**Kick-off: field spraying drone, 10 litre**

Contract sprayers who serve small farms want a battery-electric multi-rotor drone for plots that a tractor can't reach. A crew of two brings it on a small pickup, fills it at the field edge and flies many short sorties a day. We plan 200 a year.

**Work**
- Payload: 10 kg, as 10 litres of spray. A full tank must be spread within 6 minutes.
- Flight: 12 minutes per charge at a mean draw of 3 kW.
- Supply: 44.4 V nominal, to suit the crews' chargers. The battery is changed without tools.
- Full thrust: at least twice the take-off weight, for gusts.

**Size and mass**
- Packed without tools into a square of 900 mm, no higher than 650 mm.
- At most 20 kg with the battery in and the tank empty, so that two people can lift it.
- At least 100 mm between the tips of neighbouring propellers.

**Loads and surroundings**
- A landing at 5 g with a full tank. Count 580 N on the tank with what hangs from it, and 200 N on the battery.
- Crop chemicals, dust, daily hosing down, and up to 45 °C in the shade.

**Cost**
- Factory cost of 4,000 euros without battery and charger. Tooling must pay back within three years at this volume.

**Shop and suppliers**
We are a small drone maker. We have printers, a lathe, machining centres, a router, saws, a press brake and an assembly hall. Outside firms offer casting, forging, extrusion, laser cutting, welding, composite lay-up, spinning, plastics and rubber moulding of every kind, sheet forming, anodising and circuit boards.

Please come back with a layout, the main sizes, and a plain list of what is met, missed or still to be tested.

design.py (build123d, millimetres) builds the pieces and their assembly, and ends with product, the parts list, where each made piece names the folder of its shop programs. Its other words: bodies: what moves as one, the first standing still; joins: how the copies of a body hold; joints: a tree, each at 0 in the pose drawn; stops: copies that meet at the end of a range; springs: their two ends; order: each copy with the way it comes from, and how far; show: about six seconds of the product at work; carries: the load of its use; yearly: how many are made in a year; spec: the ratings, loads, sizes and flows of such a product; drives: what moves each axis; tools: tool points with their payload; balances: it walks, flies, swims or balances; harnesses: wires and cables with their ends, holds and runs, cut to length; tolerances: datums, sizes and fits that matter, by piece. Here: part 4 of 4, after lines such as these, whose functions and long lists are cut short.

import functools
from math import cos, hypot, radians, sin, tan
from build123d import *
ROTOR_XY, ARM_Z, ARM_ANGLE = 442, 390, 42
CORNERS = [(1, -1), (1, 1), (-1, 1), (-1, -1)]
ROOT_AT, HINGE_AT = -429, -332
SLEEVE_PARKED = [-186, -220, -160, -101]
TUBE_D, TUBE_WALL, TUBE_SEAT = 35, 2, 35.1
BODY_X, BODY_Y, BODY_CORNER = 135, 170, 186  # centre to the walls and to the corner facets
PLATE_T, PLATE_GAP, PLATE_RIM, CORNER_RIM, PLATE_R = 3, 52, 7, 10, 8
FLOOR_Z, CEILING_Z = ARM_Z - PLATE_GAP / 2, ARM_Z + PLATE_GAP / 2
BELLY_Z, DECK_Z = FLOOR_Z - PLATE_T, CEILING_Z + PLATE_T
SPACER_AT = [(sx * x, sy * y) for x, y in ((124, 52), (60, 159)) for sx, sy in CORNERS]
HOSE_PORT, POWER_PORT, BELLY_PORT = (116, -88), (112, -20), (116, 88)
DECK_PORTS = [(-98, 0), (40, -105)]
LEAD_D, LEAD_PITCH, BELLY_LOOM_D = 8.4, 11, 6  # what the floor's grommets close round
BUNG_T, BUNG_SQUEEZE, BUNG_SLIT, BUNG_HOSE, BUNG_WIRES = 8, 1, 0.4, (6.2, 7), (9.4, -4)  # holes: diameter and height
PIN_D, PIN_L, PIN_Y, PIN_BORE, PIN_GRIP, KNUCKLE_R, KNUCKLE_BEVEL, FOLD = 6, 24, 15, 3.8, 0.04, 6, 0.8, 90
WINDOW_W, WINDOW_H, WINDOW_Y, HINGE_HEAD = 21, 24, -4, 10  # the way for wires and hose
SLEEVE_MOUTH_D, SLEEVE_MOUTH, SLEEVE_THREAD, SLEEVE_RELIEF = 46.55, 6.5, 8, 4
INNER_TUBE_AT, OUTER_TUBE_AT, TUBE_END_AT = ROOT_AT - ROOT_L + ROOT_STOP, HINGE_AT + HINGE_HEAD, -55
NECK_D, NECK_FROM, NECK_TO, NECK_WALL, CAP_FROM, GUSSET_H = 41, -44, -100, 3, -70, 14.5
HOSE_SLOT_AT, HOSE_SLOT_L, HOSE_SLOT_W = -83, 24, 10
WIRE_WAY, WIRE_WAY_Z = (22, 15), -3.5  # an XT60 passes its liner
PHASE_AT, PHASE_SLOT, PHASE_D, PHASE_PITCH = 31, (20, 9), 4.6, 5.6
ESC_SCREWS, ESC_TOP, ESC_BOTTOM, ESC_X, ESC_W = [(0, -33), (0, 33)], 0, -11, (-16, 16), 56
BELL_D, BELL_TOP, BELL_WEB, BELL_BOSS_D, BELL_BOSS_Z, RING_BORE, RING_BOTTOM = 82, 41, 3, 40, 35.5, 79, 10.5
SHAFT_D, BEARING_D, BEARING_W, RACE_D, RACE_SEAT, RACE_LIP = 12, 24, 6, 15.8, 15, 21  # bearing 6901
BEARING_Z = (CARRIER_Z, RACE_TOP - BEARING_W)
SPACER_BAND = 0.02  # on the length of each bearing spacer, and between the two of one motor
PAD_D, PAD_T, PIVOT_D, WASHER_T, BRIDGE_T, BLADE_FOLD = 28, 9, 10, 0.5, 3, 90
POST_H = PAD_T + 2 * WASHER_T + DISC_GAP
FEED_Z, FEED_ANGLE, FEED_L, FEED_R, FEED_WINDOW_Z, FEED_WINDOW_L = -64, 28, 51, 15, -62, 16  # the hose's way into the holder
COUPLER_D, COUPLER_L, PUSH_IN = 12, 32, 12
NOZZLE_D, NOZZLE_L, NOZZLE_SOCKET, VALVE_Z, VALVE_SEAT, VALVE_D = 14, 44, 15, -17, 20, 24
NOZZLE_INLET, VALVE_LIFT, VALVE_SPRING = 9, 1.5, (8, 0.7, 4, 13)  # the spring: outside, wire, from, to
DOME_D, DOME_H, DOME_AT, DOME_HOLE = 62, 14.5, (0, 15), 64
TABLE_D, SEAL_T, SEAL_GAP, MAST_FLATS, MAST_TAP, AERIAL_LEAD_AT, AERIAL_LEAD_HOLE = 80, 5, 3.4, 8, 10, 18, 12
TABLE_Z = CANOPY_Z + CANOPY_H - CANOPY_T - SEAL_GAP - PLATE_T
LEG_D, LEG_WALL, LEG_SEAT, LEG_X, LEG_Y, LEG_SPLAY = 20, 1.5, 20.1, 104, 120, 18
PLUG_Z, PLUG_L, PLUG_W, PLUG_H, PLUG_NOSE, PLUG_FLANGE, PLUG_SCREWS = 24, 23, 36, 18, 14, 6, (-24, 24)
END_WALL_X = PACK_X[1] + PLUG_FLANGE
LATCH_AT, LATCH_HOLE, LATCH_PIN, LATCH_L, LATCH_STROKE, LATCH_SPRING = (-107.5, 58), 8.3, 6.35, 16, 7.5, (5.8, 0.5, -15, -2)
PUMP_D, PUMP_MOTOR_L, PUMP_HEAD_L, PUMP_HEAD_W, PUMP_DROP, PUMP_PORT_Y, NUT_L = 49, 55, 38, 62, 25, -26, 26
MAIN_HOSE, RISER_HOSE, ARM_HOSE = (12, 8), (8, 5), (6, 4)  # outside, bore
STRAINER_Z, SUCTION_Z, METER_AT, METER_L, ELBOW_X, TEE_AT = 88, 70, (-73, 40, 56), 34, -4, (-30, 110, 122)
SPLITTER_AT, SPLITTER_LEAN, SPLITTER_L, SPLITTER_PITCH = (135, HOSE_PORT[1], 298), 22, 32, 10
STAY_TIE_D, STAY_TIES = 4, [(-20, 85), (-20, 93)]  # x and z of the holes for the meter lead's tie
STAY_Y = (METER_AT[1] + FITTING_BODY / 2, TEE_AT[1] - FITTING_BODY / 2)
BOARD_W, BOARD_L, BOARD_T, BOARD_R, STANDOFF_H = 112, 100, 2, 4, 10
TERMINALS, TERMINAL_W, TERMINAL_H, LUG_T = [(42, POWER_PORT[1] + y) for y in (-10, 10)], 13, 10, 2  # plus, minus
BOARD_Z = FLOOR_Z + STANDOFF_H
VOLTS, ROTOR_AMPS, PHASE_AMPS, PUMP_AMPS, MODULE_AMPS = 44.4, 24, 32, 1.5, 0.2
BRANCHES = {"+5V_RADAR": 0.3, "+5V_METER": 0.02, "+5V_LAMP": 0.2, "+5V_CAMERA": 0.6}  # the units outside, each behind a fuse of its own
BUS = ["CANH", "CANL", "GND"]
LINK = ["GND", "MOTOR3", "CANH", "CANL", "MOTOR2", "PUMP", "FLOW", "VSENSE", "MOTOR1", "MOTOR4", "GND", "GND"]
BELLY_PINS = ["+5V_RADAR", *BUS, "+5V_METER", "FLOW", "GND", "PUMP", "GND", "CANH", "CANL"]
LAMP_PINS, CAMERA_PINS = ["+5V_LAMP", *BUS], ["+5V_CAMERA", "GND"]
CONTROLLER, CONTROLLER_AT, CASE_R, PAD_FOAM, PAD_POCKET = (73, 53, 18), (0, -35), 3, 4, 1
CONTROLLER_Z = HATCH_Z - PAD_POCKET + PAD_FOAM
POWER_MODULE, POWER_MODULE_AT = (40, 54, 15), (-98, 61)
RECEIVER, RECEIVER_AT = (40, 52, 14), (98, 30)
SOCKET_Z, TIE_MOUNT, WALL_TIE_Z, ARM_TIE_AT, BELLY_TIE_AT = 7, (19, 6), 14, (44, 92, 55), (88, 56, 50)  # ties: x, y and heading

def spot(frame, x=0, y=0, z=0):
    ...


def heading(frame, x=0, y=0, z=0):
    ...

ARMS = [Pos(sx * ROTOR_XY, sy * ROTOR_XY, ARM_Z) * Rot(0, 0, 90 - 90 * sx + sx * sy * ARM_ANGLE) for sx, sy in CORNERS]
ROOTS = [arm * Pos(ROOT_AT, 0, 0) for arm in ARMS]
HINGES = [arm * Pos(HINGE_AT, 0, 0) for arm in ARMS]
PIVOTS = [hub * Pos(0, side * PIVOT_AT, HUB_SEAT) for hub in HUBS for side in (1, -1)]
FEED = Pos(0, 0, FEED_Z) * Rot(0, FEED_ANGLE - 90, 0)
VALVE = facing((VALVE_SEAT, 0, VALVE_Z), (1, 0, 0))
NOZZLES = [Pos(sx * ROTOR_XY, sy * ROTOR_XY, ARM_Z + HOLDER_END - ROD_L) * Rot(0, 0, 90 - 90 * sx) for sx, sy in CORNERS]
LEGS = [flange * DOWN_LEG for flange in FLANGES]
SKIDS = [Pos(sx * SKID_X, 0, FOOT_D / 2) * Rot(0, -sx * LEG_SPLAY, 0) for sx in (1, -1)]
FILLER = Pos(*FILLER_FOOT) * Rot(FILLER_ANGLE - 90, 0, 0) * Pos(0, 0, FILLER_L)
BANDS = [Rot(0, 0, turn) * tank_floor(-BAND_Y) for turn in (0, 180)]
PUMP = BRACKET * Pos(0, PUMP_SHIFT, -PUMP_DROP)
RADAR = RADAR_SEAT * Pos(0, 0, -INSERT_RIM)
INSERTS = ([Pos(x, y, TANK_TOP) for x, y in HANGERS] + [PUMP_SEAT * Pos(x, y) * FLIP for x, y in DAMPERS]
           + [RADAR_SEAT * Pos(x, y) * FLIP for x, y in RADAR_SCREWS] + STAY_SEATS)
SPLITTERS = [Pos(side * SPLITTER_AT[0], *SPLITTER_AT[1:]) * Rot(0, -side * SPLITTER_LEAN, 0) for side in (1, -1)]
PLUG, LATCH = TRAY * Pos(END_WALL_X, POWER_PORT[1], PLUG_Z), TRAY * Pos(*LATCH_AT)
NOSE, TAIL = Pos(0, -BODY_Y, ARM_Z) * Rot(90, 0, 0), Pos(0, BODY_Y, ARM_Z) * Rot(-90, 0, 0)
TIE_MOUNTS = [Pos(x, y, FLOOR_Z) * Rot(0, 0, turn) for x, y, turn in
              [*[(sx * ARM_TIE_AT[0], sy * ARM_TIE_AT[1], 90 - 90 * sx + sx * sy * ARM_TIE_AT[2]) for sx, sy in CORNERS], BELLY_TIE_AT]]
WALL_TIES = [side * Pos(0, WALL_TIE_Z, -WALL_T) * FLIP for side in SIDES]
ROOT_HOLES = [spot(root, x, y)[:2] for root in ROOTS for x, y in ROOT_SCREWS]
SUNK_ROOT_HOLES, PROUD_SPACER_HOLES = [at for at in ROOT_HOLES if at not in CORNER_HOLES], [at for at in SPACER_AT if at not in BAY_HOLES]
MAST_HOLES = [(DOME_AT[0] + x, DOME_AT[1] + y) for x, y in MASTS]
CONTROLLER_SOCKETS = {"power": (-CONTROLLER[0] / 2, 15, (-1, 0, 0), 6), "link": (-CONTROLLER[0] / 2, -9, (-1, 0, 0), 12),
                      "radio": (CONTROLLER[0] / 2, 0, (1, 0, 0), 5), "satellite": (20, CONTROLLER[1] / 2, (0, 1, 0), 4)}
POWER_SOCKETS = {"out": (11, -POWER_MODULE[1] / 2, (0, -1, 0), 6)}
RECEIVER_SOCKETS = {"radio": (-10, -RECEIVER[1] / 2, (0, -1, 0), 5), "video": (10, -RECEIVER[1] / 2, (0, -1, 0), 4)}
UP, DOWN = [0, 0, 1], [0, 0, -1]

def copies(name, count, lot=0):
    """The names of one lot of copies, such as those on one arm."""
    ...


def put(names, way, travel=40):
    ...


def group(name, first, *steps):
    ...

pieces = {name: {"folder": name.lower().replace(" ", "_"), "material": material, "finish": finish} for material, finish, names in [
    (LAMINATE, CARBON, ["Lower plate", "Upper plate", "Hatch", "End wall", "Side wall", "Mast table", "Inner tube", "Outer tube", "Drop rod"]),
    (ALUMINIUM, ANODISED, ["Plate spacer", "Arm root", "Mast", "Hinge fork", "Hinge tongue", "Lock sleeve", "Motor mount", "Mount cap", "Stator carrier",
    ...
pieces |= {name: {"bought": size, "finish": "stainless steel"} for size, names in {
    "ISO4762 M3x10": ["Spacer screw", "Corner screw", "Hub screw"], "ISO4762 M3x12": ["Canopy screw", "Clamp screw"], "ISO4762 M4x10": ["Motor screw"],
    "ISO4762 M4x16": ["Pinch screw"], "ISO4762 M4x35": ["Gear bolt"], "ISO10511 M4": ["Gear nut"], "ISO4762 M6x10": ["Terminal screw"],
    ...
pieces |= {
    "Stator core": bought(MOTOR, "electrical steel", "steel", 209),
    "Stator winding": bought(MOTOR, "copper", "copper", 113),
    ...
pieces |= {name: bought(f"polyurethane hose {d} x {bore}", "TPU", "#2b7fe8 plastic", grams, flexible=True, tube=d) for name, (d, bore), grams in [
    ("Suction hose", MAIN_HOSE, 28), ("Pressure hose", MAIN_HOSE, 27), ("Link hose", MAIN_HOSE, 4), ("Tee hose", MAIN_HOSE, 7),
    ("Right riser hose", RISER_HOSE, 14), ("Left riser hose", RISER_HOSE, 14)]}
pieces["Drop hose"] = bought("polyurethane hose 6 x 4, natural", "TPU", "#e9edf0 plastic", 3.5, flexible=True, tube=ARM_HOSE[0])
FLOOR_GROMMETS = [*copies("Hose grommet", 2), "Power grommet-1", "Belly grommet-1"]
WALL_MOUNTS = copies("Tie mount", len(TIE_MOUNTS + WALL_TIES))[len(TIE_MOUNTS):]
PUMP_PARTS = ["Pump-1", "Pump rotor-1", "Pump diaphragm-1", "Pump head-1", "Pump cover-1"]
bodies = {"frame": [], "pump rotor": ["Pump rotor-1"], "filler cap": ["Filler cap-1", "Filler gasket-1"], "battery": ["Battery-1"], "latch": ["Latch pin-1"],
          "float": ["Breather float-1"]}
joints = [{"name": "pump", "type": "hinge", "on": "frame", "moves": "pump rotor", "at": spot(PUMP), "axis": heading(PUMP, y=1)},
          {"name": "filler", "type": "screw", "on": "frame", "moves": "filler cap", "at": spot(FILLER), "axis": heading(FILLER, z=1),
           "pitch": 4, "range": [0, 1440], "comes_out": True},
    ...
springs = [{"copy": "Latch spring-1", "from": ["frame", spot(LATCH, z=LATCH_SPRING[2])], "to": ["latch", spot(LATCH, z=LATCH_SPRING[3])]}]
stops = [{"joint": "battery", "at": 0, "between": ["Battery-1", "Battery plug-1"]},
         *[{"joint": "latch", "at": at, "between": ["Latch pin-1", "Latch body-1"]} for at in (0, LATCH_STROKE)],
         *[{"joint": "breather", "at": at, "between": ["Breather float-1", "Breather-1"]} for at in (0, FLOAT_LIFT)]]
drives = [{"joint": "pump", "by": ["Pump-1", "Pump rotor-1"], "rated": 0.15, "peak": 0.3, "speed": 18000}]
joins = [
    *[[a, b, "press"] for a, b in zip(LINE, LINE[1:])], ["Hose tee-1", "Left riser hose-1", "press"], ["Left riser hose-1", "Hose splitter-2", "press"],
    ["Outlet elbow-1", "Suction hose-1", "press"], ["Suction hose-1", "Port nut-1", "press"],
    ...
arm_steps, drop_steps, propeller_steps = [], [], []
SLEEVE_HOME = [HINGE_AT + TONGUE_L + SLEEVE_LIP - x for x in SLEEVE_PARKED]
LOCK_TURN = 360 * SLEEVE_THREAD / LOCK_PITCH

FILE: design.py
for i, arm in enumerate(ARMS):
    n, out, inward, side = i + 1, heading(arm, 1), heading(arm, -1), heading(arm, y=1)
    blades = copies("Blade CW" if i % 2 else "Blade CCW", 2, i // 2)
    washers, outer_rings, inner_rings = copies("Blade washer", 4, i), copies("Bearing outer ring", 2, i), copies("Bearing inner ring", 2, i)
    fork_screws, tongue_screws = copies("Fork screw", 4, i), copies("Tongue screw", 2, i)
    nozzle = [f"{name}-{n}" for name in ("Nozzle body", "Valve diaphragm", "Valve spring", "Valve cap", "Tip filter", "Spray tip", "Nozzle cap")]
    bodies[f"arm {n}"] = [
        *[f"{name}-{n}" for name in ("Hinge tongue", "Hinge bush", "Outer tube", "Motor mount", "Mount cap", "Neck screw", "Speed controller", "Mount cover", "Lamp lens",
                                     "Stator carrier", "Stator core", "Stator winding", "Outer spacer", "Rod holder", "Drop hose", "Hose coupler", "Drop rod", "Rod screw",
                                     "Phase seal", "Gap pad", "Wire grommet", "Slot grommet")],
        f"Hinge grommet-{2 * n}", *nozzle, *outer_rings, *tongue_screws, *copies("Clamp screw", 4, i), *copies("Controller screw", 2, i), *copies("Cover screw", 4, i),
        *copies("Motor screw", 4, i), *copies("Holder screw", 2, i)]
    bodies[f"sleeve {n}"], bodies[f"valve {n}"], valve = [f"Lock sleeve-{n}"], [f"Valve plunger-{n}"], NOZZLES[i] * VALVE
    bodies[f"rotor {n}"] = [
        *[f"{name}-{n}" for name in ("Motor bell", "Flux ring", "Magnet ring", "Motor shaft", "Inner spacer", "Shaft retainer", "Retainer screw",
                                     "Propeller hub", "Hub bridge")],
        *inner_rings, *washers, *copies("Disc spring", 2, i), *copies("Hub screw", 4, i), *copies("Pivot sleeve", 2, i), *copies("Blade screw", 2, i)]
    joints += [{"name": f"fold {n}", "type": "hinge", "on": "frame", "moves": f"arm {n}", "at": spot(HINGES[i], y=PIN_Y), "axis": UP, "range": [0, FOLD],
                "holds_by": [f"Hinge pin-{n}", f"Hinge bush-{n}"]},
               {"name": f"lock {n}", "type": "turn-slide", "on": f"arm {n}", "moves": f"sleeve {n}", "at": spot(arm, SLEEVE_PARKED[i]), "axis": out,
                "range": [SLEEVE_HOME[i], NECK_TO - SLEEVE_PARKED[i]]},
               {"name": f"rotor {n}", "type": "hinge", "on": f"arm {n}", "moves": f"rotor {n}", "at": spot(arm, z=BEARING_Z[1]), "axis": DOWN if i % 2 else UP},
               {"name": f"valve {n}", "type": "slide", "on": f"arm {n}", "moves": f"valve {n}", "at": spot(valve, z=3), "axis": heading(valve, z=1),
                "range": [0, VALVE_LIFT], "holds_by": "load"}]
    springs.append({"copy": f"Valve spring-{n}", "from": [f"valve {n}", spot(valve, z=VALVE_SPRING[2])], "to": [f"arm {n}", spot(valve, z=VALVE_SPRING[3])]})
    for k, letter in enumerate("ab"):
        bodies[f"blade {n}{letter}"] = [blades[k]]
        joints.append({"name": f"blade {n}{letter}", "type": "hinge", "on": f"rotor {n}", "moves": f"blade {n}{letter}", "at": spot(PIVOTS[2 * i + k], z=POST_H / 2),
                       "axis": UP if k else DOWN, "range": [0, 2 * BLADE_FOLD], "holds_by": [washers[2 * k + 1], blades[k]]})
        stops += [{"joint": f"blade {n}{letter}", "at": at, "between": [blades[k], f"Propeller hub-{n}"]} for at in (0, 2 * BLADE_FOLD)]
    stops += [*[{"joint": f"fold {n}", "at": at, "between": [f"Hinge tongue-{n}", f"Hinge fork-{n}"]} for at in (0, FOLD)],
              {"joint": f"lock {n}.slide", "at": SLEEVE_HOME[i], "between": [f"Lock sleeve-{n}", f"Hinge tongue-{n}"]},
              {"joint": f"lock {n}.slide", "at": NECK_TO - SLEEVE_PARKED[i], "between": [f"Lock sleeve-{n}", f"Motor mount-{n}"]}]
    drives.append({"joint": f"rotor {n}", "by": [f"Stator core-{n}", f"Magnet ring-{n}"], "rated": 2.5, "peak": 5, "speed": 27000})
    joins += [[f"{a}-{n}", f"{b}-{n}", how] for a, b, how in [
        ("Inner tube", "Arm root", "clamp"), ("Inner tube", "Hinge fork", "glue"), ("Hinge pin", "Hinge fork", "press"), ("Hinge bush", "Hinge tongue", "glue"),
        ("Outer tube", "Hinge tongue", "glue"), ("Lamp lens", "Mount cover", "glue"),
        ("Stator core", "Stator carrier", "glue"), ("Motor shaft", "Motor bell", "press"), ("Motor bell", "Flux ring", "glue"),
        ("Magnet ring", "Flux ring", "glue"), ("Phase seal", "Motor mount", "glue"), ("Drop rod", "Rod holder", "glue"),
        ("Wire grommet", "Motor mount", "glue"), ("Slot grommet", "Motor mount", "glue"),
        ("Drop hose", "Hose coupler", "press"), ("Drop hose", "Nozzle body", "press"), ("Slit seal", "Arm root", "glue"), ("Root bung", "Inner tube", "press")]]
    joins += [[name, f"Arm root-{n}", "glue"] for name in copies("Corner seal", 2, i)] + [[name, f"Propeller hub-{n}", "press"] for name in copies("Pivot sleeve", 2, i)]
    joins += [[name, f"Hinge {half}-{n}", "glue"] for name, half in zip(copies("Hinge grommet", 2, i), ("fork", "tongue"))]
    joins += [[name, f"Stator carrier-{n}", "press"] for name in outer_rings]  # a transition fit with retaining compound, between lip and deck
    arm_steps += [
        # Once cured, the bell is spun and trimmed to 3 g mm in two planes, with epoxy putty in its top groove and inside the flux ring's skirt
        group(f"bell {n}", f"Motor bell-{n}", put(f"Motor shaft-{n}", UP), put(f"Flux ring-{n}", DOWN), put(f"Magnet ring-{n}", DOWN)),
        group(f"motor {n}", f"Stator carrier-{n}", put([f"Stator core-{n}", f"Stator winding-{n}"], UP), put([outer_rings[1], inner_rings[1]], DOWN),
              put([f"Outer spacer-{n}", f"Inner spacer-{n}"], DOWN), put([outer_rings[0], inner_rings[0]], DOWN), put(f"@bell {n}", UP),
              put(f"Shaft retainer-{n}", DOWN), put(f"Retainer screw-{n}", DOWN)),
        group(f"drive {n}", f"Motor mount-{n}", put(f"Wire grommet-{n}", inward, 80), put(f"Phase seal-{n}", UP), put(f"@motor {n}", UP), put(copies("Motor screw", 4, i), DOWN),
              put(f"Speed controller-{n}", DOWN), put(copies("Controller screw", 2, i), DOWN)),
        group(f"boom {n}", f"Hinge tongue-{n}", put(f"Hinge bush-{n}", UP), put(f"Hinge grommet-{2 * n}", inward), put(f"Outer tube-{n}", out),
              put(tongue_screws[0], side), put(tongue_screws[1], heading(arm, y=-1))),
        group(f"arm {n}", f"Hinge fork-{n}", put([f"O-ring-{n}", f"Hinge grommet-{2 * n - 1}"], out), put(f"Inner tube-{n}", inward, 60),
              put(fork_screws[0::2], side), put(fork_screws[1::2], heading(arm, y=-1)), put(f"@boom {n}", out), put(f"Hinge pin-{n}", UP), put(f"Lock sleeve-{n}", out, 240),
              put(f"@drive {n}", out, 60), put([f"Neck screw-{n}", f"Mount cap-{n}"], UP), put(copies("Clamp screw", 4, i), UP), put(f"Slot grommet-{n}", DOWN)),
        put(f"@arm {n}", out, 70), put([f"Locating screw-{n}", f"Pinch screw-{n}"], UP)]
    drop_steps += [
        group(f"drop {n}", f"Rod holder-{n}", put(f"Drop rod-{n}", DOWN), {"put": [f"Drop hose-{n}"], "in_place": "threaded"},
              put([*nozzle, f"Valve plunger-{n}"], DOWN), put(f"Rod screw-{n}", heading(NOZZLES[i], -1), 90), put(f"Hose coupler-{n}", heading(arm * FEED, z=1)),
              group(f"cover {n}", f"Mount cover-{n}", put(f"Lamp lens-{n}", DOWN)), put(f"@cover {n}", UP), put(copies("Holder screw", 2, i), UP),
              put(f"Gap pad-{n}", UP)),
        put(f"@drop {n}", DOWN), {"put": copies("Cover screw", 4, i), "path": [[0, 0, -20], heading(arm, 110)]}, put(f"Root bung-{n}", inward, 15)]
    propeller_steps += [
        group(f"hub {n}", f"Propeller hub-{n}", put(copies("Pivot sleeve", 2, i), DOWN)),
        # The two blades are a matched pair: sorted on a moment scale, and the heavier one sanded under its tip until they agree within 5 g mm
        *[put(names, UP) for names in (f"@hub {n}", copies("Hub screw", 4, i), copies("Disc spring", 2, i), washers[0::2],
                                       blades[1 - i % 2], blades[i % 2], washers[1::2], f"Hub bridge-{n}", copies("Blade screw", 2, i))]]


def bolted(k, head_side, nut_side):
    return [put(f"Gear washer-{k}", head_side), put(f"Gear bolt-{k}", head_side), put(f"Gear washer-{k + 12}", nut_side), put(f"Gear nut-{k}", nut_side)]


gear_steps = []
for k, skid in enumerate(SKIDS):
    ends = [(i, [0, CORNERS[i][1], 0], [0, -CORNERS[i][1], 0]) for i in (2 * k, 2 * k + 1)]
    outboard, steps = 1 - 2 * k, []
    for i, away, back in ends:
        steps += [put(f"Skid tee-{i + 1}", away, 160), *bolted(i + 9, heading(skid, outboard), heading(skid, -outboard)),
                  put(f"Leg-{i + 1}", heading(skid, z=1), 50), *bolted(i + 5, away, back)]
    gear_steps += [group(f"gear {k + 1}", f"Skid-{k + 1}", *steps, put(f"Foot-{2 * k + 1}", [0, -1, 0], 70), put(f"Foot-{2 * k + 2}", [0, 1, 0], 70)),
                   put(f"@gear {k + 1}", heading(skid, z=-1), 60),
                   *[step for i, away, back in ends for step in bolted(i + 1, away, back)]]

under_pump, under_radar, inserts = heading(PUMP, z=-1), heading(RADAR, z=-1), copies("Tank insert", len(INSERTS))
root_screws, spacer_screws = copies("Root screw", len(SUNK_ROOT_HOLES + ROOT_HOLES)), copies("Spacer screw", len(PROUD_SPACER_HOLES + SPACER_AT))
band_steps = [step for k, band in enumerate(BANDS) for step in (
    group(f"band {k + 1}", f"Tank band-{k + 1}", put(copies("Band nut", 2, k), DOWN, 10), put(f"Band liner-{k + 1}", heading(band, y=-1))),
    {"put": [f"@band {k + 1}"], "path": [heading(band, z=-3), heading(band, y=-170)]})]
order = [
    {"put": ["Lower plate-1"]}, put([*FLOOR_GROMMETS, *copies("Tie mount", len(TIE_MOUNTS))], UP),
    put([*copies("Arm root", 4), *copies("Plate spacer", len(SPACER_AT)), *copies("Standoff", 4)], UP),
    put([*root_screws[:-len(ROOT_HOLES)], *spacer_screws[:-len(SPACER_AT)], *copies("Corner screw", 4), *copies("Bay screw", 2), *copies("Standoff screw", 4)], DOWN),
    *[put(f"Slit seal-{k + 1}", heading(root, y=1), 15) for k, root in enumerate(ROOTS)], put(copies("Corner seal", 8), UP, 60),
    group("tray", "Battery tray-1", put(copies("Tray nut", 4), DOWN, 80), put(["Latch body-1", "Latch pin-1", "Latch spring-1"], DOWN),
          put("Battery plug-1", [-1, 0, 0]), put(copies("Plug screw", 2), [1, 0, 0])),
    put("@tray", DOWN), put(copies("Tray screw", 4), UP, 70),
    put(copies("Leg socket", 4), DOWN), put(copies("Socket screw", 8), UP, 70), *gear_steps,
    group("pump", PUMP_PARTS, put(copies("Pump head screw", 11), heading(PUMP, y=-1)), put("Port nut-1", [1, 0, 0]), put("Port nut-2", [-1, 0, 0]),
          put("Pump bracket-1", heading(PUMP, z=1)), put(copies("Pump foot screw", 4), heading(PUMP, z=1))),
    group("tank", "Tank-1", put(inserts[:4], UP, 100), put(["Breather-1", "Breather float-1"], UP, 100), put(inserts[4:8], under_pump), put(inserts[8:], under_radar),
          put("Filler neck-1", heading(FILLER, z=1)), put("Outlet neck-1", DOWN), *band_steps,
          group("stay", "Hose stay-1", put("Stay nut-1", [0, 1, 0], 10), put("Stay nut-2", [0, -1, 0], 10)), put("@stay", under_radar), put(copies("Stay screw", 2), under_radar),
          put("Hose elbow-1", [1, 0, 0]), put("Ear screw-1", [0, -1, 0]), put("Hose tee-1", DOWN), put("Ear screw-2", [0, 1, 0]),
          put(["Strainer bowl-1", "Strainer screen-1", "Outlet gasket-1"], DOWN),
          put("Outlet elbow-1", DOWN), put(copies("Pump damper", 4), under_pump), put("@pump", under_pump, 100), put(copies("Damper screw", 4), under_pump, 80),
          put("Radar-1", under_radar), put(copies("Radar screw", 2), under_radar)),
    put("@tank", DOWN, 420), put(copies("Band screw", 4), UP, 70), put(copies("Tank screw", 4), UP, 70),  # the bands carry the tank; the screws in its roof only locate it
    put("Fill screen-1", heading(FILLER, z=1), 70), put(["Filler cap-1", "Filler gasket-1"], heading(FILLER, z=1)),
    put("Link hose-1", [-1, 0, 0], 20), put("Flow meter-1", [-1, 0, 0], 20),
    {"put": ["Suction hose-1", "Pressure hose-1", "Tee hose-1", "Right riser hose-1", "Left riser hose-1"], "in_place": "threaded"},
    *[put(f"Hose splitter-{k + 1}", heading(splitter, z=1), 14) for k, splitter in enumerate(SPLITTERS)],
    group("board", "Distribution board-1", put(copies("Power terminal", 2), UP)),
    put("@board", UP, 70), put(copies("Board screw", 4), UP, 70), put(copies("Terminal screw", 2), UP), *arm_steps, *drop_steps,
    group("nose", "End wall-1", put(["Camera-1", "Camera lens-1", *copies("Camera lamp", 2)], [0, -1, 0]), put(copies("Wall screw", 2), [0, 1, 0])),
    group("tail", "End wall-2", put("Status lamp-1", [0, 1, 0]), put(copies("Wall screw", 2, 1), [0, -1, 0])),
    put("@nose", UP, 70), put("@tail", UP, 70),
    *[step for k, name in enumerate(WALL_MOUNTS) for step in (group(f"side {k + 1}", f"Side wall-{k + 1}", put(name, heading(WALL_TIES[k], z=1))), put(f"@side {k + 1}", UP, 70))],
    group("deck", "Upper plate-1", put(copies("Hatch nut", 4), DOWN), put(copies("Grommet", 2), UP)),
    put("@deck", UP), put([*root_screws[-len(ROOT_HOLES):], *spacer_screws[-len(SPACER_AT):]], UP), put(["Power module-1", "Receiver-1"], UP),
    group("hatch", "Hatch-1", put([*copies("Mast", 2), "Controller pad-1"], UP), put(copies("Mast screw", 2), DOWN), put("Flight controller-1", UP),
          put("Mast table-1", UP), put(copies("Table screw", 2), UP), put("Satellite unit-1", UP), put(copies("Dome screw", 2), DOWN), put("Dome seal-1", UP)),
    put("@hatch", UP, 90), put(copies("Hatch screw", 4), UP),
    put("Canopy gasket-1", UP, 170), put(copies("Canopy spacer", 4), UP), put("Canopy-1", UP, 170), put(copies("Canopy screw", 4), UP),
    {**put("Battery-1", [-1, 0, 0], 240), "aside": {"Latch pin-1": [0, 0, -LATCH_STROKE]}},
    *propeller_steps]

# ---- Wiring and arm hoses
# VBAT, 44.4 V (40 to 50.4), 98 A rated, 260 A for seconds: the pack, through its anti-spark plug (drawing the pack isolates), "Battery plus" and
#   "Battery minus" to the bolted terminals of the distribution board. Every part on it bears 100 V; the board's suppressor clamps at 82 V.
#   The pack reports its cells, current, charge and temperature by CAN, through "Belly" and "Link"; in flight it warns and never cuts off.
#   Each rotor, 24 A rated, 65 A for seconds: XT60 and "Arm" to its 80 A speed controller, "Phase" U, V and W to the winding.
#   Its signal pair runs in "Arm"; without pulses it stops.
# VPUMP, 44.4 V, 1.5 A behind a 5 A fuse: "Belly" to the pump's own controller, with its signal pair.
# VAUX, 44.4 V, 0.2 A behind a 2 A fuse: "Module feed" to the power module.
# +5V, 0.9 A from the power module, for what is under the canopy only: "Controller power" to the flight controller,
#   which passes it on by "Radio" to the receiver and by "Satellite" to the dome.
# +5V_OUT, 1.1 A from the board's own converter, with a resetting fuse for each unit outside: radar and flow meter ("Belly"),
#   status lamp ("Lamp") and camera ("Video").
# The transmitter's stop switch reaches the flight controller by "Radio" and ends all motor and pump pulses.
LEFT, RIGHT, FORE, AFT = [-1, 0, 0], [1, 0, 0], [0, -1, 0], [0, 1, 0]
COLOURS = {**dict.fromkeys(["VBAT", "VPUMP", "VAUX", "+5V", *BRANCHES], "red"), "GND": "black", "CANH": "yellow", "CANL": "green"}


def on_board(ref, **more):
    return {"board": "Distribution board-1", "ref": ref, **more}


def end_on(copy, by, frame, at, out, row=None, **more):
    return {"on": copy, "by": by, "at": spot(frame, *at), "out": heading(frame, *out), **({"row": heading(frame, *row)} if row else {}), **more}


def deck_socket(unit, name, **more):
    frame, sockets = {"Flight controller-1": (Pos(*CONTROLLER_AT, CONTROLLER_Z), CONTROLLER_SOCKETS), "Receiver-1": (Pos(*RECEIVER_AT, DECK_Z), RECEIVER_SOCKETS),
                      "Power module-1": (Pos(*POWER_MODULE_AT, DECK_Z), POWER_SOCKETS)}[unit]
    x, y, out, pins = sockets[name]
    return end_on(unit, f"JST GH {pins}", frame, (x, y, SOCKET_Z), out, (-out[1], out[0], 0), **more)


def taped(copy, frame, along):
    return {"by": "tape", "on": copy, "at": spot(frame), "along": heading(frame, *along)}


def wires(nets, start, end, size="AWG26", amps=0.01, first=(1, 1)):
    """One wire a net, pin after pin from the first pins of both ends; the supply and its return carry the amps."""
    return [[net, f"{start}.{first[0] + k}", f"{end}.{first[1] + k}", f"{size} {COLOURS.get(net, 'white')}", amps if COLOURS.get(net) in ("red", "black") else 0.01]
            for k, net in enumerate(nets)]


def lead(name, after, start, end, way, nets, amps, size="AWG26", cover="braid", **more):
    return {"name": name, "after": after, "ends": {"a": start, "b": end}, "runs": [{"via": ["a", *way, "b"], "cover": cover}],
            "wires": wires(nets, "a", "b", size, amps), **more}


HOSE_LENGTHS = [620, 650, 615, 610]  # from the last hold to the spray drop
harnesses = []
for i, (arm, (sx, sy)) in enumerate(zip(ARMS, CORNERS)):
    n, outlet = i + 1, sx * sy * SPLITTER_PITCH / 2
    hose_holds = {"floor": {"by": f"Hose grommet-{1 + (sx < 0)}", "at": [sx * HOSE_PORT[0] + outlet, HOSE_PORT[1], BELLY_Z + PLATE_T / 2], "along": UP}}
    if sy < 0:
        to_mouth = [HOSE_LENGTHS[i], [sx * 94, -76, 391], [sx * 70, -84, 399], [sx * 69, -106, 398]]
    else:  # the rear hoses are tied along the side walls, away from the board
        hose_holds["wall"] = {"tie": WALL_MOUNTS[sx < 0], "at": spot(WALL_TIES[sx < 0], z=TIE_MOUNT[1] + 3.2), "along": AFT, "after": f"@side {1 + (sx < 0)}"}
        to_mouth = [115, [sx * 120, -55, 400], "wall", HOSE_LENGTHS[i], [sx * 110, 48, 404], [sx * 90, 76, 404], [sx * 70, 100, 399]]
    hose_in, wires_in = ([spot(arm, INNER_TUBE_AT + x, 0, z) for x in (-2, BUNG_T + 2)] for _, z in (BUNG_HOSE, BUNG_WIRES))
    leads = {str(k + 1): spot(arm, ESC_X[0], y, WIRE_WAY_Z - 1) for k, y in enumerate((5, -5, 1, -1))}
    harnesses += [
        # The three joints are made on the bench and potted in silicone
        *[{"name": f"Phase {phase}{n}", "after": f"Controller screw-{2 * n}",
           "ends": {"motor": end_on(f"Stator winding-{n}", "lead", arm, (PHASE_AT, k * PHASE_PITCH, RING_BOTTOM), DOWN),
                    "driver": end_on(f"Speed controller-{n}", "solder", arm, (ESC_X[1], k * PHASE_PITCH, ESC_BOTTOM + 3), RIGHT)},
           "runs": [["motor", 27, "driver"]], "wires": [[f"{phase}{n}", "motor.1", "driver.1", f"AWG12 silicone {colour}", PHASE_AMPS]]}
          for k, phase, colour in ((-1, "U", "blue"), (0, "V", "yellow"), (1, "W", "orange"))],
        {"name": f"Arm {n}", "after": f"Locating screw-{n}",
         "ends": {"power": on_board(f"J1{n}", keyed="arm number on a flag"),
                  "signal": on_board(f"J2{n}", keyed="arm number on a flag"),
                  "driver": end_on(f"Speed controller-{n}", "lead", arm, (ESC_X[0], 0, WIRE_WAY_Z - 1), LEFT, pins=leads)},
         "holds": {"tie": {"tie": f"Tie mount-{n}", "at": spot(TIE_MOUNTS[i], z=TIE_MOUNT[1] + 4.5), "along": heading(TIE_MOUNTS[i], 1)}},
         "runs": [["power", 25, "tie"], ["signal", 50, "tie"],
                  {"via": ["tie", 550, *wires_in, spot(arm, HINGE_AT, WINDOW_Y, -4), spot(arm, -200, 6, 0), spot(arm, HOSE_SLOT_AT, 0, 3),
                           spot(arm, NECK_FROM, 0, WIRE_WAY_Z), "driver"], "cover": "braid"}],
         "wires": wires(["GND", "VBAT"], "power", "driver", "AWG12 silicone", ROTOR_AMPS) + wires([f"MOTOR{n}", "GND"], "signal", "driver", first=(1, 3))},
        {"name": f"Arm hose {n}", "after": f"Cover screw-{4 * n}",
         "ends": {"feed": end_on(f"Hose splitter-{1 + (sx < 0)}", "fitting", SPLITTERS[sx < 0], (outlet, 0, SPLITTER_L), UP),
                  "drop": end_on(f"Hose coupler-{n}", "fitting", arm * FEED, (0, 0, FEED_L - PUSH_IN + COUPLER_L), UP)},
         "holds": hose_holds,
         "runs": [["feed", 36 - 2 * sy, "floor", *to_mouth, *hose_in, spot(arm, HINGE_AT, WINDOW_Y, 6),
                   spot(arm, -200, -7, 0), spot(arm, HOSE_SLOT_AT - 25, 0, -7), spot(arm, HOSE_SLOT_AT, 0, -TUBE_D / 2), "drop"]],
         "cables": [{"kind": "blue PU hose 6x4", "d": ARM_HOSE[0], "from": "feed", "to": "drop"}]}]

BATTERY_AMPS = 4 * ROTOR_AMPS + PUMP_AMPS + 2 * MODULE_AMPS
deck_port, camera_port = [[*port, DECK_Z - 1] for port in DECK_PORTS]
harnesses += [
    *[{"name": f"Battery {pole}", "after": "Board screw-4",
       "ends": {"plug": end_on("Battery plug-1", "solder", PLUG, (POWER_PORT[0] - END_WALL_X, side * LEAD_PITCH / 2, PLUG_H / 2), UP, amps=150, mm2=25),
                "board": end_on(f"Power terminal-{k + 1}", "ring M6", Pos(*TERMINALS[k], BOARD_Z + BOARD_T), (0, 0, TERMINAL_H), RIGHT, UP, amps=150, mm2=25)},
       "holds": {"floor": {"by": "Power grommet-1", "at": [POWER_PORT[0], POWER_PORT[1] + side * LEAD_PITCH / 2, BELLY_Z + PLATE_T / 2], "along": UP}},
       "runs": [["plug", 39, "floor", 79, "board"]], "wires": [[net, "plug.1", "board.1", f"AWG4 silicone {COLOURS[net]}", BATTERY_AMPS]]}
      for k, (pole, net, side) in enumerate((("plus", "VBAT", -1), ("minus", "GND", 1)))],
    {"name": "Belly", "after": "Board screw-4",
     "ends": {"power": on_board("J2"), "signal": on_board("J5"),
              "pump": end_on("Pump-1", "lead", PUMP, (19, PUMP_MOTOR_L, 6), (0.5, 0.87, 0), UP, pitch=2),
              "meter": end_on("Flow meter-1", "lead", Pos(*METER_AT), (0, 0, 24), (0.8, 0, 0.6), AFT, pitch=1.2),
              "radar": end_on("Radar-1", "lead", RADAR, (23.4, -12, -8), RIGHT, AFT, pitch=1.2),
              "pack": end_on("Battery plug-1", "solder", PLUG, (PLUG_L - 8, PLUG_W / 2, 0), AFT, UP, pitch=2)},
     "holds": {"floor": {"tie": "Tie mount-5", "at": spot(TIE_MOUNTS[4], z=TIE_MOUNT[1] + 3), "along": heading(TIE_MOUNTS[4], 1)},
               "seal": {"by": "Belly grommet-1", "at": [*BELLY_PORT, BELLY_Z + PLATE_T / 2], "along": DOWN},
               "stay": {"tie": "Hose stay-1", "at": [STAY_TIES[0][0], STAY_Y[0] - 2, (STAY_TIES[0][1] + STAY_TIES[1][1]) / 2], "along": LEFT},
               "thigh": {"tie": "Leg-2", "at": spot(LEGS[1], 0, -LEG_D / 2 - 3, 75), "along": heading(LEGS[1], z=1)},
               "knee": {"tie": "Leg-2", "at": spot(LEGS[1], 0, -LEG_D / 2 - 3, 160), "along": heading(LEGS[1], z=1)}},
     "runs": [["power", 34, "floor"], ["signal", 60, "floor"],
              {"via": ["floor", 60, [BELLY_PORT[0] - 8, BELLY_PORT[1] - 10, FLOOR_Z + 18], "seal", 90, "thigh", 86, "knee"], "cover": "grey sleeve"},
              {"via": ["thigh", 140, [128, 70, 270], "pack"], "cover": "twisted"},
              {"via": ["knee", 250, [140, 92, 140], [105, 55, 110], [60, 5, 100], "pump"], "cover": "grey sleeve"},
              {"via": ["knee", 270, [142, 98, 136], [100, 80, 100], [35, 52, 88], "stay", 60, "meter"], "cover": "grey sleeve"},
              {"via": ["knee", 175, [132, 124, 162], [75, 146, 152], "radar"], "cover": "grey sleeve"}],
     "wires": [*wires(["GND", "VPUMP"], "power", "pump", "AWG20 silicone", PUMP_AMPS), *wires(BELLY_PINS[:4], "signal", "radar", amps=BRANCHES["+5V_RADAR"]),
               *wires(BELLY_PINS[4:7], "signal", "meter", first=(5, 1)), *wires(BELLY_PINS[7:9], "signal", "pump", first=(8, 3)),
               *wires(BELLY_PINS[9:], "signal", "pack", first=(10, 1))]},
    lead("Lamp", "@tail", on_board("J6"), end_on("Status lamp-1", "lead", TAIL, (0, 0, 0), DOWN, RIGHT, pitch=1.2), [130], LAMP_PINS, BRANCHES["+5V_LAMP"]),
    lead("Module feed", "Power module-1", on_board("J3"),
         end_on("Power module-1", "lead", Pos(*POWER_MODULE_AT, DECK_Z), (-11, -POWER_MODULE[1] / 2, SOCKET_Z), FORE, RIGHT, pitch=2.5),
         [105, [-96, 10, 392], [deck_port[0], 4, deck_port[2]], [-105, 16, 431]], ["GND", "VAUX"], MODULE_AMPS, "AWG20 silicone", "twisted"),
    lead("Link", "Power module-1", on_board("J4"), deck_socket("Flight controller-1", "link", after="Hatch screw-4"),
         [130, [-92, -6, 388], [deck_port[0], -3, deck_port[2]], [-100, -18, 434], "deck", 55], LINK, 0.01,
         holds={"deck": taped("Upper plate-1", Pos(-90, -42, DECK_Z + 2.6), (0.8, -0.6, 0))}),
    lead("Controller power", "Hatch screw-4", deck_socket("Power module-1", "out"), deck_socket("Flight controller-1", "power"),
         [80, [-70, -6, 430]], ["+5V"] * 3 + ["GND"] * 3, 0.3),
    lead("Radio", "Hatch screw-4", deck_socket("Flight controller-1", "radio"), deck_socket("Receiver-1", "radio"),
         [70], ["+5V", "SBUS", "UPLINK", "DOWNLINK", "GND"], 0.3),
    {"name": "Video", "after": "Receiver-1",
     "ends": {"camera": end_on("Camera-1", "lead", NOSE, (0, 0, 0), DOWN, RIGHT, pitch=1.2), "power": on_board("J7"), "receiver": deck_socket("Receiver-1", "video")},
     "holds": {"fork": {"at": [0, 25 - BODY_Y, ARM_Z], "along": AFT}, "deck": taped("Upper plate-1", Pos(88, -82, DECK_Z + 1.8), (0.6, 0.8, 0))},
     "runs": [{"via": ["camera", 26, "fork", 135, [22, -120, 396], camera_port, [54, -100, 430], "deck", 90, "receiver"], "cover": "braid"},
              {"via": ["fork", 100, "power"], "cover": "twisted"}],
     "wires": wires(CAMERA_PINS, "power", "camera", amps=BRANCHES["+5V_CAMERA"]) + wires(["VIDEO", "LAMPS", "GND"], "receiver", "camera", first=(2, 3))},
    lead("Satellite", "Satellite unit-1", end_on("Satellite unit-1", "lead", Pos(*DOME_AT, TABLE_Z + PLATE_T), (AERIAL_LEAD_AT, 0, 0), DOWN, AFT, pitch=1.2),
         deck_socket("Flight controller-1", "satellite"), [85, "mast", 75], ["+5V", *BUS], 0.1,
         holds={"mast": {"tie": "Mast-1", "at": [MAST_HOLES[0][0], MAST_HOLES[0][1] - MAST_FLATS / 2 - 2, DECK_Z + 70], "along": DOWN}})]

ARM_NUMBERS = (1, 2, 3, 4)
product = {
    "name": "Agricultural spraying drone, 10 L",
    "yearly": 200,
    "pieces": pieces, "bodies": bodies, "joins": joins, "joints": joints, "stops": stops, "springs": springs, "drives": drives, "harnesses": harnesses, "order": order,
    "balances": True,
    "tolerances": {name: {"general": "ISO 2768-mK", "datums": [[d / 2, 0, BEARING_Z[1]]], "features": [{"at": [d / 2, 0, BEARING_Z[0] + BEARING_W], "place": SPACER_BAND}]}
                   for name, d in (("Inner spacer", (SHAFT_D + RACE_SEAT) / 2), ("Outer spacer", (RACE_LIP + BEARING_D) / 2))},
    "tools": [{"on": "Tank-1", "at": [0, 0, 245], "payload_kg": 10}],
    "carries": [{"on": ["Tank-1"], "newtons": 260}],  # the full tank with its pump, at full thrust
    "show": [{"move": {f"fold {n}": 60 for n in ARM_NUMBERS}, "seconds": 0.8}, {"move": {f"fold {n}": 0 for n in ARM_NUMBERS}, "seconds": 0.8},
             {"move": {f"lock {n}.slide": SLEEVE_HOME[n - 1] + SLEEVE_THREAD for n in ARM_NUMBERS}, "seconds": 0.6},
             {"move": {f"lock {n}.slide": SLEEVE_HOME[n - 1] for n in ARM_NUMBERS} | {f"lock {n}.turn": -LOCK_TURN for n in ARM_NUMBERS}, "seconds": 0.6},
             {"move": {f"blade {n}{letter}": BLADE_FOLD for n in ARM_NUMBERS for letter in "ab"}, "seconds": 0.8},
             {"move": {f"rotor {n}": 1800 for n in ARM_NUMBERS} | {f"valve {n}": VALVE_LIFT for n in ARM_NUMBERS} | {"pump": 1800}, "seconds": 3, "steady": True}],
    "spec": {"grams": 14900,  # an estimate: with the battery, tank empty
             "size": [960, 960, 570], "volts": VOLTS, "watts": 3000, "run_hours": 0.2,
             "loads": [{"on": "Tank-1", "newtons": 580, "way": DOWN}, {"on": "Battery-1", "newtons": 200, "way": DOWN},  # a landing at 5 g
                       *[{"on": f"Propeller hub-{n}", "newtons": 150, "way": UP} for n in ARM_NUMBERS]],
             "flows": [*[{"of": "water", "in": [0, 0, STRAINER_Z], "out": spot(splitter, x=SPLITTER_PITCH / 2, z=SPLITTER_L - 1), "bore": 4} for splitter in SPLITTERS],
                       {"of": "water", "bar": 3.5, "in": spot(ARMS[0] * FEED, z=FEED_L + 2), "out": spot(NOZZLES[0], z=-NOZZLE_L - 13),
                        "open": {"valve 1": VALVE_LIFT}, "shut": {"valve 1": 0}, "bore": 1}]},
}
